Every December people ask us for a way to put lights along the gutter without moving a ladder twenty times. I'd like us to build a small tracked hobby robot that drives along a roof edge, pays out a string of miniature lights and clips it to the gutter as it goes. The buyers are home tinkerers, so about 10 a year. Aim for $450 in material and bought parts each. We're a small workshop with desktop printers (bed 250 x 210 mm) and a bench lathe. There's no money for moulds, and one person assembles each robot.

The string is the usual 100-lamp kind, up to 0.5 kg, laid unplugged. Its plug and end socket are at most 24 x 15 x 32 mm. I want at least 25 clips per loading. The gutter lips are 8 to 11 mm wide with a hem up to 10 mm deep. Roofs are flat or nearly so, with the surface anywhere from lip level to 50 mm above it, and firm from 120 mm behind the lip. It should travel at 0.1 m/s or better between clips and run 1.5 hours on a charge.

Someone has to carry it up a ladder, so keep it under 5 kg with its lights. Ready to use, it must fit a tote 600 x 420 x 350 mm inside. People will lean a hand on it while loading, so allow 100 N. It works in dry weather only. It must stop by itself where the gutter or the roof ends, have a stop button that cuts the motors, and have somewhere to tie a safety line.

**Design reasoning**

**Staying over an 11 mm lip**

The hard requirement is aim. A clip has to land on a lip 8 to 11 mm wide, metre after metre. A robot that runs only on the roof and steers itself drifts 17 mm in a metre for each degree of heading error, which is more than any clip mouth forgives. So the lip itself guides the robot. Two flanged wheels ride on it, 212 mm apart, and one driven track runs on the roof. Nothing steers.

The flanges leave 11.4 mm for the lip. On an 8 mm lip each wheel can wander 1.7 mm. The clip chute lies 76 mm behind the nearer wheel, so at full skew it is off by 1.7 + 3.4 × 76/212 = 2.9 mm. A clip with a 19 mm mouth still finds the lip.

The track sits on a bridge. The bridge's foot slides 60 mm up the beam, and the box over the track slides 15 mm each way. That puts the tread from 4 mm below the lip to 56 mm above it, and no nearer to the lip's middle than 136 mm. Keys in both slides keep the track parallel to the lip.

**Where the reel and the clips go**

A printed beam carries a magazine of 32 clips, each 6 mm thick. The 180 mm reel could sit on top. That would make the robot 319 mm high, which fits the tote, but the reel would have to come off for every load of clips. I hang it beyond the beam's end instead. The robot travels reel first and becomes 525 mm long.

The string runs under the beam, through a feed roller and a bell mouth, and so beneath the chute. The battery and the board sit over the track, where their weight gives it grip.

**Pushing a clip down 130 mm**

The plunger starts above a clip whose top is at 134 mm and ends 7.6 mm above the floor line, so its stroke is 130 mm. An M8 screw would need 104 turns, nearly two minutes at 60 rpm. A rack needs a third gearmotor with its own encoder. A standard 2 N m servo knows its own angle and costs less, so it swings a 125 mm link through 66 degrees. Pins on two parallel links slide in level grooves in the plunger's carriage.

The servo's current is limited to give 1.4 N m, so that a jammed clip can't lift the nose. The least push is with the link level: 1.4 N m / 0.125 m = 11.2 N. There the pin is 55 mm off the plunger's axis and the bar has 167 mm of guide. With friction of 0.3, 11.2 × (1 − 2 × 0.3 × 55/167) leaves about 9 N. A full magazine rubs on the bar and takes about 2.5 N more, so I count on 6.5 N.

The clip is a printed spring with 1.1 mm legs and barbs that catch under the hem. I estimate 6 N to seat it on the widest lip, still to be tested. If it takes more, the legs must be thinner. Its crown stops about 2.5 mm above the lip, so the two 1.7 mm wires lie free beneath it side by side. Crossed, they need 3.4 mm, so the clip's eye and the end of the stroke must both be made 1 mm higher.

**Metering the string**

Because the wire lies free, a seated clip can't pull the string off the reel. The string has to be driven. A rubber-banded roller and a foam pinch roller grip it. The pinch spring gives 1.35 N/mm × 16 mm = 22 N at 32 mm on its lever, which is 12 N at the nip, 57 mm out. With friction of 0.5 the band pulls 6 N.

A felt brake holds the reel: 7 N of spring × 34 mm × 0.3 = 0.07 N m. At the 30 mm core that is 2.3 N of pull. The roller's gearmotor, rated at 0.6 N m, gives 0.6 × 24/26 / 0.0225 = 25 N at the band, so the string slips before the motor stalls.

Each lamp pushes the lever aside. A magnet in the lever reports this to a Hall sensor, and clips go between lamps. The lever opens the nip by 24.7 mm for the plug and the end socket.

**Driving along the roof**

The sprocket's pitch radius is 25.6 mm. A motor rated at 0.5 N m pulls 0.5 / 0.0256 = 20 N, which is more than the track can grip. I estimate the centre of mass at 31 mm from the lip with a full reel, so the track carries 44 N × 31/172 = 8 N. With friction of 0.7 it grips 5.5 N. The lip wheels run on ball bearings to keep the drag below that. At 55 rpm the 16 teeth of 10 mm pitch give 0.147 m/s, and the band runs at 0.14 m/s.

The track pushes well to one side of the lip. If all 5.5 N were resisted at the lip, each flange would take about 5 N sideways with the bridge slid out. With friction of 0.3 the two would rub away 3 N.

**Ten a year, so no tools**

Even a cheap $2,000 mould adds $200 to each of ten robots, nearly half the cost aim. The structure, gears and clips are therefore printed in PETG, which stands more warmth than PLA. Beam, magazine and string channel lie across the bed's diagonal, and the channel's corners are cut off to fit. Most screws go into heat-set inserts.

Long prints differ in length, so where two pegs join them, one places the piece and the second only lines it up in a slot. Bearing seats are printed slightly small and then bored.

Metal goes where plastic would wear or strip: turned brass sleeves and slide pins, two aluminium motor hubs, and a stainless reel axle. The axle carries the reel on one side only. Reel and string at 10 N, 69 mm from the arm's inner seat, stress its thread root to 26 MPa. The track frame is 2 mm aluminium, laser-cut and bent once, then placed on the box by two dowels. The ballast is two stainless slugs, 30 mm across and 27 mm long, turned and tapped on the lathe and screwed behind the upright, beside the servo.

**Bought parts and leads**

Motors, servo, bearings, track, battery, switches and sensors are standard. Nothing is sealed against rain, which the brief allows. The 11.1 V, 2.2 Ah pack feeds one board. The leads between box and body hang in loops long enough for the bridge to rise and slide out fully, with a P-clip to take the pull. The servo's plug is the only four-way one of its series, so a 3.3 V sensor isn't easily plugged into 6.8 V by mistake.

**Building and servicing it**

The beam comes first. On it go the magazine, back plate, legs with servo and ballast, pinch lever, plunger and links. The roller motor, channel, lip wheels, skid and banded roller follow, then the reel and the bridge. The box, complete with track and electronics, bolts on last. To reload, release two catches and lift off the cover. Four screws open the box.

**Check against the brief**

- **Lip of 8 to 11 mm:** guidance met on a straight lip, with the chute at most 2.9 mm off. An 11 mm lip leaves the flanges only 0.4 mm in all, so joints and bends in the gutter are to be tested. So are seating force and hold on real hems.
- **Roof height and distance:** met, from 4 mm below the lip to 56 mm above, and 136 mm back.
- **Clips:** met, 32.
- **Speed:** to be tested. The drives give 0.14 m/s, but the track has only about 5.5 N of grip. If it slips, weight must move toward the track.
- **Tote:** met. The robot is 525 mm long, 375 mm wide with the box slid out, and 316 mm high with the plunger up. The folding arm must fit in the 45 mm left beside it.
- **Mass:** to be weighed. The budget is 3.6 kg with a 0.3 kg string, but my sum of the pieces is nearer 4.3 kg. The heaviest string brings that to 4.5 kg, so the parts still to come must weigh less than 0.5 kg.
- **Running time:** to be tested. 24 Wh over 1.5 hours allows a mean of 16 W.
- **100 N hand load:** missed at two places. On a gutter a hand on the magazine's outer edge tips the robot off the lip. So it should be loaded on a floor, with the hand between the lip wheels. There the beam's 9 mm wall alone sees about 3 MPa, but the joints below it are to be tested. People will still lean on it up there, so a folding arm must bear on the gutter's front and take the full 100 N × 26 mm = 2.6 N m, because the robot's own weight helps less with the box slid in. Its reach, hinge and lock have still to be worked out on real gutters. On the magazine's chute end a hand would tip the nose down over its wheel: 100 N × 68 mm = 6.8 N m, against the 39 N × 76 mm = 3.0 N m that I estimate with an empty reel. So a skid under the nose fork takes the load 35 mm nearer to the chute. There it is 3.3 N m against 39 N × 111 mm = 4.3 N m. On the upright it is 4.1 N m, too near that estimate, so the skid must reach further. The lead wheel must also stay between its flanges, which are 4 mm deep. With the skid 1 mm clear of the lip, that wheel would rise 1 × 212/35 = 6.1 mm before the skid bears. So the skid stands only 0.3 mm clear, and the wheel rises 1.8 mm. Each skid is filed or shimmed to a 0.3 mm feeler gauge. Where a joint in the gutter steps down by more than that, the skid rubs on the lip, and the track has little grip to spare, so this is to be tested. A hand on the reel is the second miss: 100 N × 95 mm = 9.5 N m tips the robot over its lead wheel, against 39 N × 136 mm = 5.3 N m, and stresses the axle to 290 MPa, past the yield of annealed 303. A rest ahead of that wheel and a thicker axle must be worked out.
- **Stopping at an edge:** to be tested. The lip sensor looks 34 mm ahead of the leading wheel, which is 0.23 s at full speed. The roof sensor looks 57 mm ahead of the track's foremost contact, or 0.39 s.
- **Stop button:** met. It cuts the motor supply and leaves the logic on.
- **Safety line:** an M6 eye bolt is fitted. The printed deck under it must be tested with a jerk load.
- **String, plug and socket:** to be tested. The reel holds them, but the nip has only 0.7 mm to spare over a 24 mm plug. Neither plug nor socket can pass the 10 mm throat, so the throat is open below and the robot is lifted off the string at the end.
- **$450:** not costed yet; the parts must be priced before release. Printing, one servo for the whole clip stroke and standard motors serve it.

The weak spot is the nose. Without ballast I estimate that it would lift at about 12 N on the plunger. That is twice what a clip should need, but less than a jammed servo can push. The robot could then fall off the roof, so the servo's converter limits its current to give 1.4 N m, which leaves 6.5 N at the clip, only 0.5 N more than I estimate for the widest lip. The limit is set on each servo with a spring balance, at 11.2 N on the 125 mm link. At the bottom of the stroke that still pushes 1.4 N m / (0.125 m × cos 16°) = 11.7 N, and the plunger's own weight adds over 1 N, so 0.3 kg of ballast at the chute raises the lift to about 15 N.

The model that follows doesn't have the folding arm, the reel's rest, the thicker axle, the longer skid or the clip's higher eye yet. It isn't released until they are made and the whole robot is tested on real gutters, with a clip jammed on purpose.

design.py (build123d, millimetres) builds the pieces and their assembly, and ends with product, the parts list, where each made piece names the folder of its shop programs. Its other words: bodies: what moves as one, the first standing still; joins: how the copies of a body hold; joints: a tree, each at 0 in the pose drawn; holds_by: the pair that keeps a setting, or hand, or load; stops: copies that meet at the end of a range; loops: pins that close a linkage; couples: gears, screws, belts and cables; rolls: how it runs on the floor; springs: their two ends; cables: drawn only; order: each copy with the way it comes from, and how far; show: about six seconds of the product at work; along: threaded on before the wire is fixed; yearly: how many are made in a year; spec: the ratings, loads, sizes and flows of such a product; drives: what moves each axis; tools: tool points with their payload. Part 1 of 4:

FILE: design.py
"""Jolly Bot: a tracked robot that pays out a string of lights along a roof edge and clips it to the gutter.

x runs across toward the track, y along toward the reel, z up; the origin lies on the floor under the upright's slot.
It travels reel first. Two flanged wheels ride the gutter's lip, which lies under the slot, and the track runs on the roof;
the bridge is set to the roof's height and distance. On a floor it stands on the flanges, the rear wheel and the track.
"""

import math
from functools import cache

from build123d import *


LEFT, RIGHT, FRONT, BACK, DOWN, UP = (-1, 0, 0), (1, 0, 0), (0, -1, 0), (0, 1, 0), (0, 0, -1), (0, 0, 1)
HANGS, STANDS = (Align.CENTER, Align.CENTER, Align.MAX), (Align.CENTER, Align.CENTER, Align.MIN)


def sin(degrees):
    return math.sin(math.radians(degrees))


def cos(degrees):
    return math.cos(math.radians(degrees))


def facing(x, y, z, way):
    """A place whose z points that way: out of the work for a screw, a nut or a hole."""
    return Plane((x, y, z), z_dir=way).location


def ring_of(count, radius, z, way=UP, start=0):
    return [facing(radius * cos(start + 360 * k / count), radius * sin(start + 360 * k / count), z, way) for k in range(count)]


def deeper(places, depth):
    return [place * Pos(0, 0, -depth) for place in places]


def behind(places, depth):
    """The same places on the far side of work of that thickness."""
    return [place * Pos(0, 0, -depth) * Rot(180, 0, 0) for place in places]


def on(frame, places):
    return [frame * place for place in places]


# ---------------------------------------------------------------- fits and standard parts

PLAY = 0.4  # a side, between printed faces that slide
LEAD = 0.5  # lead-in chamfer
KEY_PLAY = 0.2  # a groove is so much wider than its key
TIGHT, GLUE = 0.08, 0.1  # a printed seat is so much under its bearing, or over what is glued in it
STRETCH = 1.2  # a rubber ring's seat is so much over its bore
CLEAR = {2.2: 2.6, 3: 3.4, 4: 4.5, 5: 5.5, 6: 6.6, 8: 8.4}  # ISO 273 clearance holes
COARSE_M3 = 3.6  # ISO 273 coarse, for screws that stand far apart
PILOT = 1.8  # for 2.2 tapping screws
INSERT = {3: (4, 5), 4: (5, 6)}  # heat-set inserts: their hole, into whose wall the knurl melts, and their length
LOCATOR_D, LOCATOR_L = 4, 4  # printed pegs that place one piece on the next
LENGTH_PLAY = 1  # each way, for what lies away from the peg that places a print: their lengths differ by up to 0.8
CAP_HEAD = {3: (5.5, 2.5), 4: (7, 3), 5: (8.5, 4)}  # ISO 4762: head, key
PAN_HEAD = {2.2: (4.2, 1.8), 3: (5.6, 2.4), 4: (8, 3.1)}  # ISO 7045: head, height
SUNK_HEAD = 2.24  # ISO 10642: head over thread
NUT = {3: (5.5, 2.4, 4), 4: (7, 3.2, 5), 5: (8, 4.7, 6.2), 6: (10, 5.2, 8), 8: (13, 6.8, 9.2)}  # across flats, height, height with nylon
THIN_NUT, LOCKNUTS = {5: 2.5, 8: 4}, (3, 4, 5, 8)  # ISO 4035 heights; ISO 10511 threads
WASHER = {3: (3.2, 7, 0.5), 4: (4.3, 9, 0.8), 5: (5.3, 10, 1), 6: (6.4, 12, 1.6), 8: (8.4, 16, 1.6)}  # ISO 7089
B608, B624, B625 = (8, 12.5, 22, 7), (4, 6.9, 13, 5), (5, 8.5, 16, 5)  # bore, inner ring, outside, width
BED_DIAGONAL, BED_ACROSS = 52, 90  # long pieces lie on the printer's bed at these angles

# ---------------------------------------------------------------- upright

HALF = 26  # half the width of upright, beam and magazine
LEG_T, BACK_T, LEG_Z0, LEG_Z1 = 11, 5, 9, 209
SLOT_W = 9
BAR_W, BAR_T, BAR_L, BAR_Z0 = 25, 6, 178, 112
BAR_RAMP = 1.5, 2  # deep and high: it pushes the next clip back out of the chute
BAR_Y1 = LEG_T - PLAY
CHUTE_HALF, LIP_T = BAR_W / 2 + PLAY, LEG_T - BAR_T - 2 * PLAY  # the T-slot
WING_X, WING_Z0, WING_Z1, WING_ROOT = 87, 68, 160, 203
BODY_Y0 = LEG_T + BACK_T
BODY_L = 272
BODY_Y1 = BODY_Y0 + BODY_L
GUARD_X, GUARD_Z0, GUARD_Z1, NOTCH_Z, STRIP_X = -60, 11, 73, 47, -31
WALL_X = 19.5  # screws in the middle of the legs and of the magazine's walls
LEG_SCREWS = {side: [facing(side * WALL_X, BODY_Y0, z, BACK) for z in (30, 54, 152, 196)] for side in (-1, 1)}
BACK_SCREWS = [facing(x, LEG_T, z, FRONT) for x in (-18, 18) for z in (79, 93)]
LEAD_SCREW = [facing(68, 0, 79, FRONT)]
BALLAST_D, BALLAST_L, BALLAST_HOLE = 30, 27, 12  # two slugs of 0.15 kg keep a jammed plunger from lifting the nose
BALLAST_SCREWS = [facing(43, 0, z, FRONT) for z in (103, 135)]
LEG_PEGS = {side: [facing(side * WALL_X, LEG_T, z, BACK) for z in (42, 174)] for side in (-1, 1)}
BEAM_PEGS, TRAY_PEGS = ([facing(side * x, BODY_Y0, z, BACK) for side in (-1, 1)] for x, z in ((8, 86), (WALL_X, 109)))  # on the back plate
# A bell mouth behind the chute brings the string over the lip, and folds each lamp along the wire. It is open below, so the robot lifts off the string
THROAT_W, THROAT_Z, BELL_R, BELL_Y, BELL_WALL, TAB_Z = 10, 15, 10, 24, 2, 6
SLOT_FLARE, WINDOW_LEAD = 2.5, 0.8  # lead-ins for the lamps and for the clips

# ---------------------------------------------------------------- links and carriage

PIVOT_X, PIVOT_Z, LINK_GAP = 70, 104, 51
LINK_L, LINK_W, LINK_T, LINK_Y = 125, 14, 9, -23  # LINK_Y: the links' back
ARM_ANGLE, ARM_TOP, ARM_BOTTOM = 34, 50, -16  # above level; at the bottom the bar has seated a clip, and leaves its eye 2.5 high for the wire
PIN_X, PIN_Z = PIVOT_X - LINK_L * cos(ARM_ANGLE), PIVOT_Z + LINK_L * sin(ARM_ANGLE)
RISE, FALL = (LINK_L * (sin(a) - sin(ARM_ANGLE)) for a in (ARM_TOP, ARM_BOTTOM))
SHORT_W, SHORT_T = 13, 7
CARRIAGE_X0, CARRIAGE_X1, CARRIAGE_H, CARRIAGE_T, CARRIAGE_R, CARRIAGE_Y = -64, 8, 70, 17, 8, -1
CARRIAGE_Z = PIN_Z + LINK_GAP / 2
GROOVE_DEEP, GROOVE_X1 = 10, -2
PIN_D, PIN_L, PIN_BOSS = 10, 9, 4.6
BAR_SCREWS = [facing(0, BAR_Y1, CARRIAGE_Z + z, BACK) for z in (-10, 10)]
MAGNET_D, MAGNET_T, MAGNET_Z = 6, 3, 170
HALL_BOSS, HALL_PITCH, PCB_T = 3, 18, 1.6
HALLS = [Plane((0, BODY_Y0 + HALL_BOSS, round(MAGNET_Z + z)), RIGHT, BACK).location for z in (RISE, FALL)]
HALL_SCREWS = [hall * Pos(x, 0, PCB_T) for hall in HALLS for x in (-HALL_PITCH / 2, HALL_PITCH / 2)]

# Standard servo: 40.4 x 20 case, holes 49.5 x 10, 25-tooth spline
SERVO_L, SERVO_W, SERVO_EARS, SERVO_EAR_T, SERVO_UP, SERVO_DOWN, SERVO_AXIS = 40.4, 20, 54.5, 2.5, 10, 26.7, 10.1
SERVO_MID = SERVO_AXIS - SERVO_L / 2
SERVO_COLLAR, SPLINE_D, SPLINE_TEETH, SPLINE_TOP = 11.6, 5.9, 25, 15.4
SERVO_HOLES = [Pos(SERVO_MID + x, y, SERVO_EAR_T) for x in (-24.75, 24.75) for y in (-5, 5)]
HORN_TOP, HORN_T, HORN_REACH, HORN_HOLES = 17.6, 3, 31, (15, 28)
SERVO = Plane((PIVOT_X, 0, PIVOT_Z), DOWN, FRONT).location
ALONG_LINK = (-cos(ARM_ANGLE), 0, sin(ARM_ANGLE))
HORN = Plane((PIVOT_X, 0, PIVOT_Z), ALONG_LINK, FRONT).location
LOWER, UPPER = (Plane((PIVOT_X, LINK_Y, z), ALONG_LINK, FRONT).location for z in (PIVOT_Z, PIVOT_Z + LINK_GAP))
LINK_ENDS = [link * Pos(LINK_L, 0, LINK_T) for link in (LOWER, UPPER)]
HORN_SUNK = 2
LINK_SCREWS = [Pos(x, 0, LINK_T - HORN_SUNK) for x in HORN_HOLES]
POST_L = -LINK_Y - WASHER[4][2]
PIVOT_BACK = facing(PIVOT_X, LEG_T - 1.6, PIVOT_Z + LINK_GAP, BACK)  # sunk, so that the screw passes the nut's nylon
END_PLAY = 0.4  # a sleeve is so much longer than what turns on it

# ---------------------------------------------------------------- beam and magazine

KEEL_Z, BEAM_Z0, BEAM_Z1, KEEL_Y, LEDGE_X, LEDGE_Y1 = 64, 72, 100, 98, -32, 278
CORNER = 1
SKIN, THICK = 3, 9  # the beam's thin and thick walls
TRAY_Z1, SLIT, COVER_Z1, TRAY_FLOOR = 118.4, 3, 139, 4
TRAY_SCREWS = [facing(x, y, BEAM_Z1 - SKIN, DOWN) for x in (-WALL_X, WALL_X) for y in (40, 180, 232)]
COVER_PEGS = [facing(WALL_X, y, TRAY_Z1, UP) for y in (30, 272)]
PEG_D, PEG_L, TRAY_END = 5, 5, 6
CLIP_W, CLIP_H, CLIP_T, CLIP_WALL, CLIP_COUNT = 25, 30, 6, 1.1, 32  # seated, it passes under the legs
CLIP_MOUTH, CLIP_PINCH, CLIP_BARB = 19, 6, 15.5  # 2 N put it on a lip of 8, and 6 N on one of 11
CLIP_WAIST, CLIP_TUCK = CLIP_BARB - 3.1, 0.7  # the shoulders are tucked in, so that they can spread inside the chute
CLIP_Y, CLIP_Z = BAR_Y1 + 0.1, BEAM_Z1 + TRAY_FLOOR
ROD_D, ROD_Z, ROD_Y0, ROD_POST_Y, POST_W = 4, 113, BODY_Y0 + 2, BODY_Y0 + 6, 6.8
FOLLOWER_Y, FOLLOWER_L, FOLLOWER_SEAT, PULL_BACK = CLIP_Y + CLIP_COUNT * CLIP_T, 32, 15, 16
EMPTY_Y, BLADE_L = LEG_T - 0.5, 14  # the follower's face once the last clip is in the chute
# Two stops in the clips' window reach into the clip's waist. They take the blow of a follower that is let go with the magazine empty
END_STOP_TIP, END_STOP_ROOT, END_STOP_PLAY, POST_GAP = 7, (3, 24), 0.7, 1
KNOB_W, KNOB_L, KNOB_Z0, KNOB_Z1 = 7, 9, 107, 123
FEED_WIRE, FEED_OUTER, FEED_COILS, FEED_FREE = 0.5, 8, 64, 278
FEED_FITTED = BODY_Y1 - TRAY_END - FOLLOWER_Y - FOLLOWER_SEAT
CATCH_W, CATCH_T, CATCH_NECK, BARB_Z, BARB = 10, 9, 2.2, 124, 1.4
CATCHES = [Plane((-WALL_X, BODY_Y1, 0), LEFT, BACK).location, Plane((HALF, 56, 0), BACK, RIGHT).location]
CATCH_HOLES = [Pos(0, z, CATCH_T) for z in (77, 86)]
CATCH_SCREWS = [catch * hole for catch in CATCHES for hole in CATCH_HOLES]

# ---------------------------------------------------------------- string channel and wheels

CHANNEL_X1, CHANNEL_Y1, CHANNEL_Z0, CHANNEL_FLOOR = 18, 338, 24, 40
# The floor ends in a shelf that closes the nip below, so the string stays on the band; two brows hold it down
SHELF_X, SHELF_Y, SHELF_Z, SHELF_RAMP, BROWS, BROW_Z = -52, 48, 44, (92, 112), (135, 273), 59
MOUTH_Y, SPLAY_Y, GUIDE_TIP, GUIDE_Y = 96, 116, (-10, 90), 126  # the walls end at the mouth: one splays out, the other leads to the nip
CHANNEL_SCREWS = [facing(x, y, CHANNEL_Z0, DOWN) for x, y in ((-23, 164), (-23, 204), (13, 104), (13, 204))]
WHEEL_X, WHEEL_Y, WHEEL_D, WHEEL_W, WHEEL_RECESS = -48, 224, 40, 22, 6
TYRE_BORE, TYRE_W, TYRE_FROM = 35, 8, 4
WHEEL = facing(WHEEL_X, WHEEL_Y, WHEEL_D / 2, LEFT)
WHEEL_GAP = 0.5
WHEEL_SEAT = WHEEL * Pos(0, 0, -WHEEL_GAP)
BRACKET_Z0, CHEEK_T, BRACKET_Y0, BRACKET_Y1 = 13, 6, 270, 306
# The lip wheels carry the body on a gutter lip of 8 to 11, and their flanges keep the chute within 3 of its middle
GUTTER_W, GUTTER_Z, NOSE_Y, LEAD_Y = 11, 4, 84, 296  # the lead wheel is far enough ahead to hold the nose down, with the ballast, under 15 N on the bar
LIP_WHEEL_R, LIP_WHEEL_HALF, LIP_WHEEL_FLARE, LIP_WHEEL_BORE, LIP_WHEEL_PEG = 18, 10, 1, 11.5, 10
LIP_WHEELS = [Plane((0, y, LIP_WHEEL_R), BACK, RIGHT).location for y in (NOSE_Y, LEAD_Y)]
FORK_X0, FORK_HALF, FORK_L, FORK_GAP = -22, 12, 62, 1.5
FORK_SEATS = [wheel * Pos(0, 0, -FORK_HALF) for wheel in LIP_WHEELS]
FORK_PEGS = [[facing(FORK_X0 + 5, y + side * 14, CHANNEL_Z0, UP) for side in (-1, 1)] for y in (NOSE_Y, LEAD_Y)]
FORK_SCREWS = [facing(0, NOSE_Y + side * (FORK_L / 2 - 5.5), BRACKET_Z0, DOWN) for side in (-1, 1)]
# The skid stands 0.3 clear of the lip, so that the lead wheel stays between its flanges as the nose tips, and its feet 1 clear of a floor. It holds the nose up when a hand leans on the magazine's chute end
SKID_HALF, SKID_Y, SKID_Z0, SKID_SEAT, SKID_RAMP = 15, (49, 64), GUTTER_Z + 0.3, GUTTER_Z + 2, 2
SKID_FOOT_X, SKID_FOOT_L, SKID_FOOT_Z = 8, 5, 1
SKID_SCREWS = [facing(side * 10, 58, SKID_SEAT, DOWN) for side in (-1, 1)]
BRACKET_SCREWS = [facing(x, y, BRACKET_Z0, DOWN) for x, y in ((-20, 236), (0, 268), (-16, 321))]
LIP_RANGER = Pos(0, LEAD_Y + 34, BRACKET_Z0 - PCB_T)  # looks down at the lip, ahead of the lead wheel

# ---------------------------------------------------------------- reel

REEL_X, REEL_Y, REEL_Z = -74, 391, 94
REEL = Plane((REEL_X, REEL_Y, REEL_Z), BACK, RIGHT).location  # z runs from the near disc's outer face to the arm
DISC_D, DISC_T, DISC_BORE, CORE_D, CORE_L = 180, 5, 13, 60, 83
REEL_W = CORE_L + 2 * DISC_T
REEL_SCREWS = ring_of(3, 21, REEL_W)
DISC_BOSS_D, DISC_BOSS_H, DISC_BOSS_HOLE = 11, 35, 11.6
FELT_D, FELT_BORE, FELT_T, PLATE_T = 80, 56, 2, 4
DRAG_WIRE, DRAG_OUTER, DRAG_COILS, DRAG_FREE, DRAG_FITTED = 1.6, 24, 3.5, 21, 16  # 0.07 N m of drag, which the near nut raises to 0.14
DRAG_PEGS, DRAG_PEG_D, DRAG_POCKET = ring_of(2, 18, 0), 7, 3
PLATE_Z = REEL_W + FELT_T
ARM_T = 12
ARM_X = REEL_X + PLATE_Z + PLATE_T + DRAG_FITTED - DRAG_POCKET
ARM_SCREWS = [facing(ARM_X + ARM_T, y, z, RIGHT) for y, z in ((243, 76), (243, 92), (272, 84))]
ARM_PEGS = [facing(HALF, y, z, LEFT) for y, z in ((257, 76), (279, 93))]
END_W, END_T, END_L = 24, 15, 32  # the string's end socket
POCKET_X, POCKET_W, POCKET_Z = -13.5, END_W + 2, (38, 74)  # it lies loose in the core's open pocket, under the first turns
AXLE_D, AXLE_L, AXLE_START, AXLE_THREADS, AXLE_END_BREAK = 8, 150, -13, (17, 34), 1
JOURNAL_D = 7.96  # the bearings slide on it as the drag is set
COIL_D, COIL_TURNS, LAMPS_ON_COIL = 108, 11, 26
SOCKET_D, SOCKET_L, BULB_D, BULB_L = 7, 18, 4.6, 15

# ---------------------------------------------------------------- rollers

MODULE, DRIVE_TEETH, ROLLER_TEETH, BACKLASH = 2, 26, 24, 0.4
CENTRES = MODULE * (DRIVE_TEETH + ROLLER_TEETH) / 2
ROLLER_X, ROLLER_Y, SWING = -58, 48, -30
ROLLER = Pos(ROLLER_X, ROLLER_Y, 0) * Rot(0, 0, SWING)
BLOCK = ROLLER * Pos(-CENTRES, 0, 0)  # on the floor under the motor; x points to the banded roller
GUIDE_Z0 = 4
GUIDE_SCREWS = [facing(-19.5, y, GUIDE_Z0, DOWN) for y in (25, 39)]
GEAR_Z0, DRUM_Z0, BAND_Z0, CAP_Z0, CAP_Z1 = 10, 24, 42, 57, 67
DRUM_D, BAND_BORE, BAND_D, DRUM_BORE, BEARING_SUNK = 44, 38, 45, 12, 1  # the band is a ring of 38 x 44, which its seat stretches to 45 across
DRUM_RELIEF, BAND_GAP = 3, 0.8  # the drum's foot clears the driving teeth by 0.9; shelf and stripper stand half a wire off the band
DRUM_SCREWS = ring_of(3, 13.5, GEAR_Z0 + 3.6, DOWN)
ROLLER_BOLT, ROLLER_NUT = ROLLER * Pos(0, 0, GUIDE_Z0 + 90), ROLLER * facing(0, 0, GUIDE_Z0 + 3, DOWN)  # a thin nut sunk in the guide: nothing stands out below
DRIVE_Z0, DRIVE_Z1, DRIVE_SUNK = 5, 28, 3
BLOCK_W, BLOCK_Z0, BLOCK_Z1, BLOCK_FLOOR, PANEL_T = 34, 30, 79, 4, 2
PANEL_SCREWS = [facing(x, -BLOCK_W / 2 - PANEL_T, z, FRONT) for x in (-10.5, 10.5) for z in (40, 68)]
PAD_W, PAD_Z = 10, (44, 62)
WEB_Z1, ROLLER_ARM_Z1, ROLLER_ARM_R, WEB_Y = 90, 99, 13, (68, 148)
BLOCK_SCREWS = [Pos(x, y, BLOCK_Z1 + 14) for x, y in ((12.5, -12.5), (12.5, 12.5), (-12.5, 12.5))]
WEB_SCREWS = [facing(HALF, y, (BLOCK_Z1 + WEB_Z1) / 2, RIGHT) for y in (80, 135)]
WEB_KEY_W, WEB_KEY_T = 10, 1.5  # keys round these screws' inserts
# 28 mm planetary gearmotor: 6 mm shaft with a flat, four M3 on 22
PLANET_D, PLANET_GEAR, PLANET_CAN, PLANET_ENCODER, PLANET_BOSS, PLANET_SHAFT, PLANET_PCD = 28, 33, 38, 6, 16, 16, 22
PLANET_CAN_D, SHAFT_D, SHAFT_FLAT, FLAT_L = 27.7, 6, 5.5, 12
TERMINALS = ring_of(2, 11, -PLANET_GEAR - PLANET_CAN - PLANET_ENCODER, DOWN, -28)
PLANET = BLOCK * Pos(0, 0, BLOCK_Z0 + BLOCK_FLOOR) * Rot(180, 0, 0)
PLANET_SCREWS = ring_of(4, PLANET_PCD / 2, BLOCK_Z0, DOWN, 45)
HUB_D, HUB_T, SPIGOT_D, SPIGOT_L, HUB_RING, SET_Z = 26, 8, 10, 16, 10, 4.5
DRIVE_HUB = BLOCK * Pos(0, 0, BLOCK_Z0 - 1) * Rot(180, 0, 0)
DRIVE_SCREWS = ring_of(3, HUB_RING, DRIVE_Z0 + DRIVE_SUNK, DOWN, 60)
# The pinch roller's foam holds the string on the band. The lever swings aside for each lamp, and opens the nip by 24 for the string's plug and end socket
LEVER_X, LEVER_Y, LEVER_Z0, LEVER_W, LEVER_ARM, LEVER_LEAN, LEVER_HUB, LEVER_BORE = -11, 120, 64.5, 12, 57, 13, 16.6, 6.1
LEVER = Plane((LEVER_X, LEVER_Y, LEVER_Z0), (-sin(LEVER_LEAN), -cos(LEVER_LEAN), 0), UP).location
LEVER_PIVOT = facing(LEVER_X, LEVER_Y, LEVER_Z0 + LEVER_HUB + END_PLAY / 2, DOWN)
PINCH_W, PINCH_HUB, PINCH_RIM, FOAM_BORE, FOAM_D, FOAM_W = 19, 12, 1.5, 16, 36, 18  # the band squeezes the foam by a quarter
PINCH = LEVER * facing(LEVER_ARM, 0, -END_PLAY / 2, DOWN)
PINCH_AXLE = LEVER * facing(LEVER_ARM, 0, 0, DOWN)
PINCH_WIRE, PINCH_OUTER, PINCH_COILS, PINCH_FREE, PINCH_FITTED, PINCH_GUIDE, PINCH_ARM = 1, 7, 30, 70.5, 54.5, 37, 32  # 12 N at the nip
PINCH_PIP_D, PINCH_PIP_H, LUG_CHAMFER = 4.2, 1.5, 3.5  # a pip on the lever holds the spring's end; the lug's chamfers clear the channel's wall and the foam
PINCH_SEAT = facing(LEVER_X - PINCH_ARM * sin(LEVER_LEAN), LEVER_Y - PINCH_ARM * cos(LEVER_LEAN), BEAM_Z0 - PINCH_OUTER / 2 - 0.2, RIGHT)
# The stop peg runs from wall to wall of the beam's first pocket. Its magnet tells a Hall sensor of each lamp, so clips go between lamps, and of the string's end
STOP_ARM, STOP_PEG_R, STOP_PEG_H = 62, 4.5, 4
PEG_SHUT, PEG_OPEN = (math.degrees(math.asin((x - LEVER_X) / STOP_ARM)) for x in (SKIN - HALF + STOP_PEG_R, HALF - THICK - STOP_PEG_R))
LEVER_OPEN = round(PEG_OPEN - PEG_SHUT, 1)
STOP_PEG = Rot(0, 0, LEVER_LEAN + PEG_SHUT) * Pos(STOP_ARM, 0, SHORT_T + STOP_PEG_H)
LAMP_SENSOR = Plane((-14, 58.5, 80 - PCB_T), BACK, UP).location
LAMP_SCREWS = [LAMP_SENSOR * facing(x, 0, 0, DOWN) for x in (-HALL_PITCH / 2, HALL_PITCH / 2)]
LAMP_LEAD = Pos(HALF, 68, 90)  # the window for its lead

# ---------------------------------------------------------------- track

TRACK_X, TRACK_W, LINK_PITCH, SPROCKET_TEETH, RUN_LINKS = 172.5, 43, 10, 16, 15
KNUCKLE_D, RIB, TREAD, CLEAT_X, TOOTH_X, TOOTH_T, HORN_H = 5, 2.9, 5.4, (3.4, 6.6), 10, 4, 7
PITCH_R = LINK_PITCH / 2 / sin(180 / SPROCKET_TEETH)
AXLE_Z, IDLER_Y = PITCH_R + TREAD, 58
SPROCKET_Y = IDLER_Y + RUN_LINKS * LINK_PITCH
IDLER, SPROCKET = (Plane((TRACK_X, y, AXLE_Z), BACK, RIGHT).location for y in (IDLER_Y, SPROCKET_Y))
SPROCKET_HALF, IDLER_HALF, IDLER_BORE = TOOTH_X + TOOTH_T / 2, 18, 9.5
TRACK_HUB = SPROCKET * Pos(0, 0, -SPROCKET_HALF - HUB_T) * Rot(0, 0, -90)
SPROCKET_SCREWS = ring_of(3, HUB_RING, HUB_T + 2 * SPROCKET_HALF, UP, 60)
FRAME_X, FRAME_T, FRAME_R, FLANGE_W, FLANGE_Y, TENSION = 146, 2, 2, 44, (100, 245), 3
FRAME = Plane.YZ.offset(FRAME_X).location  # the frame's x is the robot's y, its y the robot's z
FLANGE_HOLES = [(y, w) for y in (115, 230) for w in (14, 36)]  # along the robot, and out from the plate
DOWEL_HOLES, DOWEL_D, DOWEL_L, DOWEL_SET = [(y, 25) for y in (135, 210)], 4, 10, 7  # ISO 2338
# 37 mm spur gearmotor: 6 mm shaft with a flat, 7 off the middle, six M3 on 31
SPUR_D, SPUR_GEAR, SPUR_CAN_D, SPUR_CAN, SPUR_OFF, SPUR_BOSS, SPUR_SHAFT, SPUR_PCD = 37, 24, 34.5, 30.8, 7, 12, 21, 31
SPUR = Plane((FRAME_X, SPROCKET_Y, AXLE_Z), FRONT, RIGHT).location
SPUR_HOLES = on(Pos(0, -SPUR_OFF, 0), ring_of(6, SPUR_PCD / 2, 0, UP, 30))
SPUR_SCREWS = deeper(on(SPUR, [SPUR_HOLES[k] for k in (0, 2, 3, 5)]), -FRAME_T)

# ---------------------------------------------------------------- box and bridge

BOX_X0, BOX_X1, BOX_Y0, BOX_Y1, BOX_Z0, BOX_Z1, BOX_WALL, BOX_FLOOR, LID_T = 121, 231, 60, 281, 83, 161, 2.4, 3, 2.4
FLOOR_Z = BOX_Z0 + BOX_FLOOR
FRAME_KNEE, FLANGE_CORNER = BOX_Z0 - FRAME_T - FRAME_R, 4
FRAME_CORNERS = [(34, 17, 14), (236, 13, 10), (FLANGE_Y[1], 60, 10), (FLANGE_Y[1], FRAME_KNEE), (FLANGE_Y[0], FRAME_KNEE), (FLANGE_Y[0], 70, 6), (80, 51, 10), (34, 51, 14)]
FRAME_SCREWS = [facing(FRAME_X + w, y, BOX_Z0 - FRAME_T, DOWN) for y, w in FLANGE_HOLES]
DOWELS = [facing(FRAME_X + w, y, BOX_Z0, DOWN) for y, w in DOWEL_HOLES]
LID_INSET = 6
LID_SCREWS = [Pos(x, y, BOX_Z1 + LID_T) for x in (BOX_X0 + LID_INSET, BOX_X1 - LID_INSET) for y in (BOX_Y0 + LID_INSET, BOX_Y1 - LID_INSET)]
# The track side slides ADJUST each way across, and rises by up to RAISE for a roof above the lip. A key in each slide keeps the track parallel to the lip
BRIDGE_Y, BRIDGE_T, BRIDGE_X1, TONGUE_X, TONGUE_T, ADJUST, RAISE = (155, 213), 12, 112, 72, 8, 15, 60
GUSSET_T, FLOOR_RIB_H, FLOOR_RIB_X1 = 4, 9, 186  # a rib on the box's floor continues each of the tongue's gussets
FOOT_Y, FOOT_T, FOOT_END, FOOT_SCREW_Z = (142, 226), 8, 7, (76, 92)
KEY_Y, KEY_W, KEY_H, KEY_X = sum(BRIDGE_Y) / 2, 8, 2, (58, 105)
BRIDGE_SCREWS = [facing(HALF + FOOT_T, y, z, RIGHT) for y in (FOOT_Y[0] + FOOT_END, FOOT_Y[1] - FOOT_END) for z in FOOT_SCREW_Z]
BRIDGE_BOLTS = [Pos(84, KEY_Y + side * 13, BOX_Z0 + TONGUE_T) for side in (-1, 1)]
EYE = Pos(45, KEY_Y, BOX_Z0) * Rot(0, 0, 90)  # DIN 580 eye bolt for the tether, near the centre of mass
EYE_D, EYE_L, EYE_COLLAR, EYE_RING, EYE_BORE = 6, 13, 20, 36, 20
EYE_WASHER, EYE_POCKET = facing(EYE.position.X, KEY_Y, BOX_Z0 - 5, DOWN) * Rot(0, 0, 30), 16  # the pocket takes a socket spanner
PACK_X, PACK_Y, PACK_W, PACK_L, PACK_H, CLAMP_T = 208, 149, 34, 105, 24, 4
CLAMP_W, FOAM_L, FOAM_T, CLAMP_Z = 12, 20, 3, FLOOR_Z + PACK_H + 2  # the foam is squeezed by a third
CLAMP_SCREWS = [Pos(PACK_X, PACK_Y + side * (PACK_L / 2 + 5.5), CLAMP_Z + CLAMP_T) for side in (-1, 1)]
PACK_PADS = [Pos(PACK_X, PACK_Y + side * 40, CLAMP_Z) for side in (-1, 1)]
RANGER_BOSS, RANGER_PITCH = 4, 20
ROOF_RANGER = Pos(TRACK_X, 265, FLOOR_Z + RANGER_BOSS)  # looks down at the roof, ahead of the track
ROOF_SCREWS = [ROOF_RANGER * Pos(x, 0, PCB_T) for x in (-RANGER_PITCH / 2, RANGER_PITCH / 2)]
LIP_SCREWS = [LIP_RANGER * facing(x, 0, 0, DOWN) for x in (-RANGER_PITCH / 2, RANGER_PITCH / 2)]
STOP = Plane((200, BOX_Y1, 132), UP, BACK).location
SWITCH = Plane((152, BOX_Y1, 132), UP, BACK).location
JACK, JACK_D, JACK_L = facing(205, BOX_Y1, 100, BACK), 8, 13  # 5.5 x 2.1 socket for a 12.6 V charger
GROMMET_HOLE, GROMMET_BORE, GROMMET_D, GROMMET_PANEL, GROMMET_LIP = 12, 8, 16, 2, 2
GROMMETS = [facing(BOX_X0, y, z, LEFT) for y, z in ((80, 116), (236, 122), (258, 114))]  # an XH plug passes the bare hole end first
LEAD_D, CABLE_D, P_CLIP_W, P_CLIP_T, P_CLIP_X = 4, 6.5, 8, 2.4, BOX_X0 + 16  # P-clips take the pull of the leads
P_CLIP_EYE = {d: (d / 2 + 6, (d + P_CLIP_T) / 2) for d in (LEAD_D, CABLE_D)}  # the lead's middle: beside the screw, and above the seat
BOX_CLIPS = [Plane((P_CLIP_X, at.position.Y - P_CLIP_EYE[CABLE_D][0], at.position.Z - P_CLIP_EYE[CABLE_D][1]), BACK, UP).location for at in GROMMETS]
BEAM_CLIP = Plane((0, BODY_Y1 + 9, 90), (-sin(33), 0, cos(33)), BACK).location
BOARD_W, BOARD_L, BOARD_R, BOARD_Z = 60, 130, 3, 98
BOARD = Pos(156, 150, BOARD_Z)
BOARD_HOLES = [(x, y) for x in (-25.5, 25.5) for y in (-60.5, 0, 60.5)]
BOARD_SCREWS = [BOARD * Pos(x, y, PCB_T) for x, y in BOARD_HOLES]
XH, VH = (2.5, 4.9, 5.75, 10), (3.96, 3.9, 8.5, 16.5)  # JST plugs in their sockets: pitch, length beyond the end pins, width, height
XT30 = 5, 5.2, 5.2, 17  # the battery's plug, which fits no other socket
PIN_HOLE = {VH: 1.7, XT30: 1.8}
PLUGS = {  # series, ways, x and y on the board, angle
    "battery": (XT30, 2, 13, 57, 180), "switches": (VH, 4, -4, 57, 0),  # main switch and stop button share one plug, so they can't be swapped
    "roller": (XH, 6, 24, 15, 90), "track": (XH, 6, 24, 44, 90),
    "servo": (XH, 4, 24, -24, 90),  # the only XH plug of four ways, so that no 3.3 V sensor is plugged into its 6.8 V; the fourth is empty
    "lamp": (XH, 3, 24, -11, 90), "top": (XH, 3, 24, -37, 90), "bottom": (XH, 3, 24, -49, 90),
    "lip edge": (XH, 5, -24, -46, 90), "roof edge": (XH, 5, -24, -27, 90),
}
PLUG = {name: BOARD * Pos(x, y, PCB_T) * Rot(0, 0, angle) for name, (_, _, x, y, angle) in PLUGS.items()}

# ---------------------------------------------------------------- turned bushes: bore, then (diameter, length) from the back end

SHORT_SLEEVE = 3.2, [(7, 1), (5, SHORT_T + END_PLAY)]
PIVOT_SLEEVE = 4.2, [(6, POST_L + LINK_T + END_PLAY)]
WHEEL_SLEEVE = 4.2, [(6, WHEEL_W - WHEEL_RECESS + 2 * WHEEL_GAP)]
PINCH_SLEEVE = 4.2, [(6, PINCH_HUB + END_PLAY)]
LIP_SPACER = 4.2, [(6.5, 2 * (LIP_WHEEL_HALF - B624[3]))]
SLIDE_PIN = 3, [(PIN_D, PIN_L)]
REEL_COLLAR = 8.2, [(12, DISC_T + 2)]
ROLLER_FOOT = 5.2, [(8, GEAR_Z0 + BEARING_SUNK - LEG_Z0)]
ROLLER_SPACER = 5.2, [(8, CAP_Z1 - GEAR_Z0 - 2 * (BEARING_SUNK + B625[3]))]
ROLLER_COLLAR = 5.2, [(14, BLOCK_Z1 - CAP_Z1 - 1), (8, BEARING_SUNK + 1)]
IDLER_STANDOFF = 4.2, [(14, TRACK_X - IDLER_HALF - FRAME_X - FRAME_T - 1), (6.5, 1)]
IDLER_SPACER = 4.2, [(6.5, 2 * (IDLER_HALF - B624[3]))]
IDLER_COLLAR = 4.2, [(6.5, 2)]
HUB = SHAFT_D, [(HUB_D, HUB_T), (SPIGOT_D, SPIGOT_L)]
BREAK = 0.3  # chamfer on turned edges
RUNNING = 0.3  # a printed bore is so much wider than its sleeve


def length_of(bush):
    return sum(length for _, length in bush[1])


# ---------------------------------------------------------------- features


def outline(*corners):
    """A closed outline through corners (u, v) or (u, v, radius)."""
    with BuildSketch() as shape:
        Polygon(*[corner[:2] for corner in corners], align=None)
        for u, v, *radius in corners:
            if radius:
                fillet(shape.vertices().sort_by_distance((u, v, 0))[0], *radius)
    return shape.sketch


def section(*corners):
    """Half a section (radius, z), to be revolved about z."""
    return Plane.XZ * outline(*corners)


def block(xs, ys, zs, mode=Mode.ADD):
    with Locations((min(xs), min(ys), min(zs))):
        Box(*(abs(b - a) for a, b in (xs, ys, zs)), align=Align.MIN, mode=mode)


def bosses(places, d, depth):
    with Locations(*places):
        Cylinder(d / 2, depth, align=HANGS)


def holes(places, d, depth, lead=0):
    with Locations(*places):
        Cylinder(d / 2, depth, align=HANGS, mode=Mode.SUBTRACT)
        if lead:
            Cone(d / 2, d / 2 + lead, lead, align=HANGS, mode=Mode.SUBTRACT)


def slots(places, along, d, depth, lead):
    """Holes that are drawn out that way, by LENGTH_PLAY to each side."""
    for place in places:
        seat = Plane(place.position, along, place.z_axis.direction)
        with BuildSketch(seat) as slot:
            SlotCenterToCenter(2 * LENGTH_PLAY, d)
        extrude(slot.sketch, amount=-depth, mode=Mode.SUBTRACT)
        with BuildSketch(seat.offset(-lead)) as mouth:
            SlotCenterToCenter(2 * LENGTH_PLAY, d)
        extrude(mouth.sketch, amount=lead, taper=-45, mode=Mode.SUBTRACT)


def sink_depth(thread):
    return (SUNK_HEAD * thread + 0.2 - CLEAR[thread]) / 2


def countersunk(places, thread, depth, sunk=0):
    holes(places, CLEAR[thread], depth, sink_depth(thread))
    if sunk:
        holes(deeper(places, -sunk), SUNK_HEAD * thread + 0.2, sunk)


def insert_holes(places, thread, depth=None):
    d, length = INSERT[thread]
    holes(places, d, depth or length + 2.5, 0.3)


def pegs(places):
    with Locations(*deeper(places, LEAD - LOCATOR_L)):
        Cylinder(LOCATOR_D / 2, LOCATOR_L - LEAD, align=HANGS)
        Cone(LOCATOR_D / 2, LOCATOR_D / 2 - LEAD, LEAD, align=STANDS)


def peg_holes(*pairs):
    """The first peg of a pair places its piece. The second only lines it up, in a slot that points to the first"""
    for first, second in (behind(pair, 0) for pair in pairs):
        holes([first], LOCATOR_D + RUNNING, LOCATOR_L + 1, LEAD)
        slots([second], second.position - first.position, LOCATOR_D + RUNNING, LOCATOR_L + 1, LEAD)


def nut_pocket(place, across, depth):
    """From the seat outward."""
    with BuildSketch(Plane(place)) as hexagon:
        RegularPolygon(across / 2, 6, major_radius=False)
    extrude(hexagon.sketch, amount=depth, mode=Mode.SUBTRACT)


def key_section(play=0.0):
    """A slide's key, or with play its groove, standing on y = 0."""
    w, h = (KEY_W + play) / 2, KEY_H + 2 * play
    return outline((-w, 0), (w, 0), (w, h - LEAD), (w - LEAD, h), (LEAD - w, h), (-w, h - LEAD))


UPRIGHT_KEY = Plane((HALF, KEY_Y, 0), FRONT, UP)
LEVEL_KEY = Plane((0, KEY_Y, BOX_Z0), BACK, RIGHT)


def gear_outline(teeth):
    """Involute teeth of 20 degrees; the first points along x."""
    pitch = MODULE * teeth / 2
    base, tip, root = pitch * cos(20), pitch + MODULE, pitch - 1.25 * MODULE

    def involute(radius):
        angle = math.acos(min(base / radius, 1))
        return math.degrees(math.tan(angle) - angle)

    def at(radius, angle):
        return radius * cos(angle), radius * sin(angle)

    half = 90 / teeth - math.degrees(BACKLASH / 4 / pitch) + involute(pitch)
    radii = [root + (tip - root) * k / 4 for k in range(5)]
    with BuildSketch() as wheel:
        with BuildLine():
            for middle in (360 * k / teeth for k in range(teeth)):
                rising, falling = ([at(r, middle + side * (half - involute(r))) for r in radii] for side in (-1, 1))
                Spline(*rising)
                ThreePointArc(rising[-1], at(tip, middle), falling[-1])
                Spline(*falling)
                ThreePointArc(falling[0], at(root, middle + 180 / teeth), at(root, middle + 360 / teeth - half + involute(root)))
        make_face()
    return wheel.sketch


BODY_MIDDLE, BOX_MIDDLE = (0, BODY_Y0 + BODY_L / 2, BEAM_Z1), ((BOX_X0 + BOX_X1) / 2, (BOX_Y0 + BOX_Y1) / 2, BOX_Z0)
BODY_BED, BOX_BED = Pos(*BODY_MIDDLE) * Rot(0, 0, BED_DIAGONAL), Pos(*BOX_MIDDLE) * Rot(0, 0, BED_ACROSS)


def on_bed(part, place):
    """A long piece about its own origin, lying as it fits on the printer's bed."""
    with BuildPart() as laid:
        with Locations(place.inverse()):
            add(part)
    return laid.part


# ---------------------------------------------------------------- upright


def slot_flare(side):
    """Where the lamps enter the slot between the legs."""
    x = side * SLOT_W / 2
    extrude(Plane.XY.offset(LEG_Z0) * outline((x, LIP_T - SLOT_FLARE), (x + side * SLOT_FLARE, LIP_T), (x, LIP_T)), amount=THROAT_Z, dir=UP, mode=Mode.SUBTRACT)


def make_left_leg():
    with BuildPart() as leg:
        with BuildSketch(Plane.XZ):
            add(outline((-HALF, LEG_Z0, 5), (-SLOT_W / 2, LEG_Z0, 4), (-SLOT_W / 2, LEG_Z1, 2), (-HALF, LEG_Z1, 4)))
        extrude(amount=-LEG_T)
        chamfer(leg.faces().sort_by(Axis.Y)[0].edges(), 1)
        block((-CHUTE_HALF, 0), (LIP_T, LEG_T), (LEG_Z0, LEG_Z1), Mode.SUBTRACT)
        slot_flare(-1)
        pegs(LEG_PEGS[-1])
        insert_holes(deeper(LEG_SCREWS[-1], BACK_T), 3)
    return leg.part


def make_right_leg():
    with BuildPart() as leg:
        with BuildSketch(Plane.XZ):
            add(outline((SLOT_W / 2, LEG_Z0, 4), (HALF, LEG_Z0, 5), (HALF, WING_Z0, 20), (WING_X, WING_Z0, 14), (WING_X, WING_Z1, 12), (HALF, WING_ROOT), (HALF, LEG_Z1, 3), (SLOT_W / 2, LEG_Z1, 2)))
        extrude(amount=-LEG_T)
        chamfer(leg.faces().sort_by(Axis.Y)[0].edges(), 1)
        block((0, CHUTE_HALF), (LIP_T, LEG_T), (LEG_Z0, LEG_Z1), Mode.SUBTRACT)
        slot_flare(1)
        pegs(LEG_PEGS[1])
        with Locations(SERVO * Pos(SERVO_MID, 0, 0)):
            Box(SERVO_L + 0.6, SERVO_W + 0.6, LEG_T, align=HANGS, mode=Mode.SUBTRACT)
            with Locations((SERVO_L / 2, 0)):
                Box(4.6, 5, LEG_T, align=HANGS, mode=Mode.SUBTRACT)  # notch that lets the servo's lead through
        insert_holes(deeper(on(SERVO, SERVO_HOLES), SERVO_EAR_T), 3)
        insert_holes(deeper(LEG_SCREWS[1], BACK_T), 3)
        holes([UPPER * Pos(0, 0, LINK_Y)], CLEAR[4], LEG_T)
        holes(behind([PIVOT_BACK], 0), 10, LEG_T)
        holes(LEAD_SCREW, CLEAR[3], LEG_T)
        holes(BALLAST_SCREWS, CLEAR[4], LEG_T)
    return leg.part


def follower_stops(play=0.0):
    """Both stops, or with play the follower's notches for them; y is the height above the trough's floor."""
    (low, high), root = END_STOP_ROOT, CHUTE_HALF + WINDOW_LEAD
    with BuildSketch() as stops:
        add(outline((root, low), (root, high), (CHUTE_HALF, high), (END_STOP_TIP, CLIP_WAIST, 1), (CHUTE_HALF, low)))
        if play:
            offset(amount=play)
        mirror(about=Plane.YZ)
    return stops.sketch


def make_back_plate():
    throat, rim, window = THROAT_W / 2, THROAT_W / 2 + BELL_R, Plane((0, BODY_Y0, CLIP_Z + CLIP_H / 2), RIGHT, FRONT)
    with BuildPart() as plate:
        with BuildSketch(Plane.XZ.offset(-LEG_T)):
            add(outline((-HALF, LEG_Z0), (HALF, LEG_Z0, 5), (HALF, LEG_Z1, 3), (-HALF, LEG_Z1, 4), (-HALF, BEAM_Z0 - 1), (STRIP_X, BEAM_Z0 - 1), (STRIP_X - 1, NOTCH_Z, 2),
                        (STRIP_X - 9, NOTCH_Z, 3), (GUARD_X + 8, GUARD_Z1, 2), (GUARD_X, GUARD_Z1 - 2, 3), (GUARD_X, GUARD_Z0, 6), (-HALF, GUARD_Z0)))
        extrude(amount=-BACK_T)
        with BuildSketch(Plane.XY.offset(DRUM_Z0 + 2)):  # stripper that lifts the string off the band
            add(outline((-HALF, BODY_Y0), (STRIP_X, BODY_Y0), (STRIP_X - 13, BODY_Y0 + 13), (STRIP_X - 4, BODY_Y0 + 24, 1), (-HALF, BELL_Y)))
            with Locations((ROLLER_X, ROLLER_Y)):
                Circle(BAND_D / 2 + BAND_GAP, mode=Mode.SUBTRACT)
        extrude(amount=BEAM_Z0 - DRUM_Z0 - 3)
        block((-HALF, -rim), (BODY_Y0, BODY_Y0 + 29), (LEG_Z0, LEG_Z0 + 12))  # foot for the lower guide
        with BuildSketch(Plane.XZ.offset(-BELL_Y)):
            with Locations((0, THROAT_Z)):
                Circle(rim + BELL_WALL)
            with Locations((0, LEG_Z0)):
                Rectangle(2 * HALF, 2 * HALF, align=(Align.CENTER, Align.MAX), mode=Mode.SUBTRACT)
                Rectangle(2 * (rim + BELL_WALL), THROAT_Z - LEG_Z0, align=(Align.CENTER, Align.MIN))
        extrude(amount=BELL_Y - BODY_Y0)
        block((-BAR_W / 2, BAR_W / 2), (LEG_T, BELL_Y - 3), (TAB_Z, LEG_Z0))
        with BuildSketch(Plane.XY.offset(THROAT_Z), mode=Mode.PRIVATE) as bell:
            add(outline((0, LEG_T), (throat, LEG_T), (throat, BELL_Y - BELL_R), (rim, BELL_Y - BELL_R), (rim, BELL_Y), (0, BELL_Y)))
            with Locations((rim, BELL_Y - BELL_R)):
                Circle(BELL_R, mode=Mode.SUBTRACT)
        revolve(bell.sketch, Axis((0, 0, THROAT_Z), BACK), mode=Mode.SUBTRACT)
        extrude([bell.sketch.face(), bell.sketch.mirror(Plane.YZ).face()], amount=THROAT_Z, dir=DOWN, mode=Mode.SUBTRACT)
        bosses(deeper(HALL_SCREWS, PCB_T), 6, HALL_BOSS)
        pegs(BEAM_PEGS + TRAY_PEGS)
        with BuildSketch(window):  # the clips' window
            Rectangle(2 * CHUTE_HALF, CLIP_H + 2 * PLAY)
        extrude(amount=BACK_T, mode=Mode.SUBTRACT)
        with BuildSketch(window):
            Rectangle(2 * (CHUTE_HALF + WINDOW_LEAD), CLIP_H + 2 * (PLAY + WINDOW_LEAD))
        extrude(amount=WINDOW_LEAD, taper=45, mode=Mode.SUBTRACT)
        with BuildSketch(Plane((0, BODY_Y0, CLIP_Z), RIGHT, FRONT)):
            add(follower_stops())
        extrude(amount=BACK_T)
        peg_holes(*LEG_PEGS.values())
        for screws in LEG_SCREWS.values():  # the lower peg places each leg, so its upper screws go through slots
            countersunk(screws[:2], 3, BACK_T)
            slots(screws[2:], UP, CLEAR[3], BACK_T, sink_depth(3))
        countersunk(BACK_SCREWS, 4, BACK_T)
        holes(deeper(HALL_SCREWS, PCB_T), PILOT, 6)
        insert_holes(deeper(GUIDE_SCREWS, LEG_Z0 - GUIDE_Z0), 3)
    return plate.part


def make_bar():
    with BuildPart() as bar:
        block((-BAR_W / 2, BAR_W / 2), (BAR_Y1 - BAR_T, BAR_Y1), (BAR_Z0, BAR_Z0 + BAR_L))
        chamfer(bar.edges().filter_by(Axis.Z), LEAD)
        with BuildSketch(Plane.YZ):
            add(outline((BAR_Y1 - BAR_RAMP[0], BAR_Z0), (BAR_Y1, BAR_Z0), (BAR_Y1, BAR_Z0 + BAR_RAMP[1])))
        extrude(amount=BAR_W / 2, both=True, mode=Mode.SUBTRACT)
        block((PLAY - SLOT_W / 2, SLOT_W / 2 - PLAY), (CARRIAGE_Y, BAR_Y1 - BAR_T), (CARRIAGE_Z - 25, CARRIAGE_Z + 25))  # neck through the slot
        countersunk(BAR_SCREWS, 3, BAR_Y1 - CARRIAGE_Y)
        holes([facing(0, BAR_Y1, MAGNET_Z, BACK)], MAGNET_D + GLUE, MAGNET_T + 0.2, 0.3)
    return bar.part


def make_carriage():
    groove_x0 = PIVOT_X - LINK_L - 0.5
    with BuildPart() as carriage:
        with BuildSketch(Plane.XZ.offset(-CARRIAGE_Y)):
            with Locations(((CARRIAGE_X0 + CARRIAGE_X1) / 2, CARRIAGE_Z)):
                RectangleRounded(CARRIAGE_X1 - CARRIAGE_X0, CARRIAGE_H, CARRIAGE_R)
        extrude(amount=CARRIAGE_T)
        fillet(carriage.faces().sort_by(Axis.Y)[0].edges(), 1.5)
        chamfer(carriage.faces().sort_by(Axis.Y)[-1].edges(), LEAD)
        with BuildSketch(Plane.XZ.offset(CARRIAGE_T - CARRIAGE_Y)):
            with Locations(*[((groove_x0 + GROOVE_X1) / 2, z) for z in (PIN_Z, PIN_Z + LINK_GAP)]):
                SlotCenterToCenter(GROOVE_X1 - groove_x0, PIN_D + PLAY)
        extrude(amount=-GROOVE_DEEP, mode=Mode.SUBTRACT)
        insert_holes(deeper(BAR_SCREWS, BAR_Y1 - CARRIAGE_Y), 3)
    return carriage.part


def long_link():
    """The blank of both long links: pivot at the origin, the slide pin's boss behind the far end."""
    with BuildPart() as link:
        with BuildSketch():
            with Locations((LINK_L / 2, 0)):
                SlotCenterToCenter(LINK_L, LINK_W)
        extrude(amount=LINK_T)
        chamfer(link.faces().sort_by(Axis.Z)[-1].edges(), 0.8)
        bosses([Pos(LINK_L, 0, 0)], LINK_W, PIN_BOSS)
        holes([Pos(LINK_L, 0, LINK_T)], CLEAR[3], LINK_T + PIN_BOSS)
    return link.part


def make_lower_link():
    pad = -LINK_Y - HORN_TOP
    with BuildPart() as link:
        add(long_link())
        with BuildSketch():
            with Locations((HORN_HOLES[1] / 2, 0)):
                SlotCenterToCenter(HORN_HOLES[1], LINK_W)
        extrude(amount=-pad)
        countersunk(LINK_SCREWS, 3, LINK_T + pad, HORN_SUNK)
        holes([facing(0, 0, -pad, DOWN)], 6.2, 3, LEAD)  # centres on the horn's screw
    return link.part


def make_upper_link():
    with BuildPart() as link:
        add(long_link())
        bosses([Pos()], LINK_W, POST_L)
        holes([facing(0, 0, -POST_L, DOWN)], PIVOT_SLEEVE[1][0][0] + RUNNING, POST_L + LINK_T, LEAD)
    return link.part

def make_short_link():
    with BuildPart() as link:
        with BuildSketch():
            with Locations((LINK_GAP / 2, 0)):
                SlotCenterToCenter(LINK_GAP, SHORT_W)
        extrude(amount=SHORT_T)
        chamfer(link.faces().sort_by(Axis.Z)[-1].edges(), 0.8)
        holes([facing(x, 0, 0, DOWN) for x in (0, LINK_GAP)], SHORT_SLEEVE[1][1][0] + RUNNING, SHORT_T, 0.3)
    return link.part


# ---------------------------------------------------------------- beam and magazine


def make_beam():
    with BuildPart() as beam:
        block((-HALF, HALF), (BODY_Y0, BODY_Y1), (BEAM_Z0, BEAM_Z1))
        block((-HALF, HALF), (LEDGE_Y1, BODY_Y1), (KEEL_Z, BEAM_Z0))
        ends = beam.edges().filter_by(Axis.Z).group_by(Axis.Y)
        fillet(ends[0] + ends[-1], CORNER)
        with BuildSketch(Plane.XZ.offset(-KEEL_Y)):
            add(outline((LEDGE_X, KEEL_Z), (HALF, KEEL_Z), (HALF, BEAM_Z0), (-HALF, BEAM_Z0), (LEDGE_X, BEAM_Z0 + HALF + LEDGE_X)))
        extrude(amount=KEEL_Y - LEDGE_Y1)
        ribs = [screw.position.Y for screw in WEB_SCREWS]
        for y0, y1 in zip([BODY_Y0 + 5] + ribs, ribs + [BROWS[1]]):  # three pockets from below
            block((SKIN - HALF, HALF - THICK), (y0 + 5, y1 - 5), (KEEL_Z, BEAM_Z1 - SKIN), Mode.SUBTRACT)
        with BuildSketch(Plane.YZ.offset(LEDGE_X + SKIN + KEY_PLAY)):  # the brows also locate the string channel
            for y in BROWS:
                add(outline((y - 5, KEEL_Z), (y - 5, BROW_Z, 1), (y - 2, BROW_Z, 2), (y + 5, KEEL_Z)))
        extrude(amount=CHANNEL_X1 - LEDGE_X - 2 * (SKIN + KEY_PLAY))
        extrude(UPRIGHT_KEY.offset(KEEL_Z) * key_section(), amount=BEAM_Z1 - KEEL_Z, dir=UP)
        with Locations(BEAM_CLIP.position):
            Box(10, BEAM_CLIP.position.Y - BODY_Y1, 2 * (BEAM_Z1 - BEAM_CLIP.position.Z), align=(Align.CENTER, Align.MAX, Align.CENTER))  # boss for the cable's clip
        seats = deeper(CHANNEL_SCREWS, KEEL_Z - CHANNEL_Z0)
        for seat in seats:
            x, y = seat.position.X, seat.position.Y
            block((max(x - 5, -HALF), x + 5), (y - 5, y + 5), (KEEL_Z, BEAM_Z1 - SKIN))
        block((-HALF, LEVER_X + LEVER_W / 2), (LEVER_Y - LEVER_W / 2, ribs[1]), (LEVER_PIVOT.position.Z, BEAM_Z1))  # boss for the pinch lever's pivot
        x, y, z = (PINCH_SEAT * Pos(0, 0, PINCH_FITTED)).position
        with BuildSketch(Plane.XZ.offset(5 - y)):  # lug that guides the pinch spring up to the open lever, so that it can't buckle
            add(outline((x - PINCH_GUIDE, z - 6), (x + SKIN, z - 6), (x + SKIN, z + 5), (HALF, z + 5 + x + SKIN - HALF), (HALF, BEAM_Z1), (x - PINCH_GUIDE, BEAM_Z1)))
        extrude(amount=-10)
        chamfer(beam.edges(Select.LAST).filter_by(Axis.X).group_by(Axis.Z)[0], LUG_CHAMFER)
        holes([facing(x - PINCH_GUIDE, y, z, LEFT)], PINCH_OUTER + 0.6, PINCH_GUIDE, LEAD)
        sensor_seats = deeper(LAMP_SCREWS, PCB_T)
        bosses(sensor_seats, 6, BEAM_Z1 - sensor_seats[0].position.Z)
        holes(sensor_seats, PILOT, 6)
        with Locations(LAMP_LEAD):
            Box(2 * THICK, 7, 11, mode=Mode.SUBTRACT)
        for y in ribs:
            block((-HALF, WEB_KEY_T - HALF), (y - (WEB_KEY_W + KEY_PLAY) / 2, y + (WEB_KEY_W + KEY_PLAY) / 2), (BLOCK_Z1 - KEY_PLAY, WEB_Z1 + KEY_PLAY), Mode.SUBTRACT)
        peg_holes(BEAM_PEGS, ARM_PEGS)
        insert_holes(seats + [BEAM_CLIP], 3)
        holes(TRAY_SCREWS, COARSE_M3, SKIN)
        holes(deeper(TRAY_SCREWS, KEEL_Z + SKIN - BEAM_Z1), 6.4, BEAM_Z1 - SKIN - KEEL_Z)
        with BuildSketch(Plane.YZ):  # teardrop holes: the beam is printed upside down
            with Locations(*[(screw.position.Y, screw.position.Z) for screw in WEB_SCREWS]):
                Circle(CLEAR[4] / 2)
                Rectangle(CLEAR[4] / 2, CLEAR[4] / 2, rotation=45, align=Align.MAX)
        extrude(amount=HALF, both=True, mode=Mode.SUBTRACT)
        insert_holes(deeper(BACK_SCREWS, BACK_T) + [LEVER_PIVOT], 4)
        insert_holes(deeper(BRIDGE_SCREWS, FOOT_T) + deeper(ARM_SCREWS, ARM_X + ARM_T - HALF), 4, THICK)
        insert_holes(deeper(CATCH_SCREWS, CATCH_T), 3)
    return on_bed(beam.part, BODY_BED)


def make_tray():
    stop, end = FOLLOWER_Y + FOLLOWER_L + PULL_BACK, BODY_Y1 - TRAY_END
    with BuildPart() as tray:
        block((-HALF, HALF), (BODY_Y0, BODY_Y1), (BEAM_Z1, TRAY_Z1))
        fillet(tray.edges().filter_by(Axis.Z), CORNER)
        block((-CHUTE_HALF, CHUTE_HALF), (BODY_Y0, stop), (CLIP_Z, TRAY_Z1), Mode.SUBTRACT)  # the clips' trough
        block((-5, 5), (stop, end), (CLIP_Z, TRAY_Z1), Mode.SUBTRACT)  # the spring's bed
        block((-POST_W / 2, POST_W / 2), (BODY_Y0, ROD_POST_Y), (CLIP_Z, ROD_Z + POST_W / 2))  # post for the feed rod
        holes([facing(0, ROD_POST_Y, ROD_Z, BACK)], ROD_D + 0.2, ROD_POST_Y - BODY_Y0, 0.3)  # the rod is glued at the rear only, and slides here as the tray shrinks in the cold
        holes([facing(0, BODY_Y1, ROD_Z, BACK)], ROD_D + GLUE, TRAY_END, LEAD)
        holes(COVER_PEGS[:1], PEG_D + RUNNING, PEG_L + 1, LEAD)
        slots(COVER_PEGS[1:], BACK, PEG_D + RUNNING, PEG_L + 1, LEAD)  # the front peg places the cover, the rear one only lines it up
        peg_holes(TRAY_PEGS)
        insert_holes(deeper(TRAY_SCREWS, SKIN), 3)
    return on_bed(tray.part, BODY_BED)


def make_cover():
    with BuildPart() as cover:
        block((-HALF, HALF), (BODY_Y0 + 0.2, BODY_Y1), (TRAY_Z1, COVER_Z1))
        fillet(cover.edges().filter_by(Axis.Z), CORNER)
        chamfer(cover.faces().sort_by(Axis.Z)[-1].edges(), LEAD)
        block((-CHUTE_HALF, CHUTE_HALF), (BODY_Y0, BODY_Y1 - TRAY_END), (TRAY_Z1, CLIP_Z + CLIP_H + PLAY), Mode.SUBTRACT)
        block((-HALF, 0), (BODY_Y0 + 3, BODY_Y1 - 3), (TRAY_Z1, TRAY_Z1 + SLIT), Mode.SUBTRACT)
        with Locations(*deeper(COVER_PEGS, PEG_L - LEAD)):
            Cylinder(PEG_D / 2, PEG_L - LEAD, align=STANDS)
            Cone(PEG_D / 2 - LEAD, PEG_D / 2, LEAD, align=HANGS)
        with Locations(*on_catches(Pos(0, BARB_Z + 2, 0))):
            Box(CATCH_W + 0.6, 4, BARB + LENGTH_PLAY, align=HANGS, mode=Mode.SUBTRACT)  # the catches' notches
    return on_bed(cover.part, BODY_BED)


def on_catches(place):
    return [catch * place for catch in CATCHES]


def make_catch():
    """y is the height, z stands off the beam. A foot, a neck that springs, and a thumb pad with the barb."""
    foot, pad, top = BEAM_Z0 + 19, BEAM_Z1 + 1, BARB_Z + 4.6
    inner, outer = LENGTH_PLAY, LENGTH_PLAY + CATCH_NECK  # above the foot it stands clear of a tray and cover that are longer than the beam
    with BuildPart() as catch:
        with BuildSketch(Plane.YZ):
            add(outline((BEAM_Z0, 0), (foot, 0), (foot, inner), (BARB_Z + 0.1, inner), (BARB_Z + 0.1, -BARB), (BARB_Z + 1, -BARB), (top, inner + LEAD), (top, CATCH_T, 2), (pad, CATCH_T, 1.5),
                        (pad, outer, 1.5), (foot, outer, 1.5), (foot, CATCH_T, 1.5), (BEAM_Z0, CATCH_T, 1.5)))
        extrude(amount=CATCH_W / 2, both=True)
        holes(CATCH_HOLES, CLEAR[3], CATCH_T)
    return catch.part
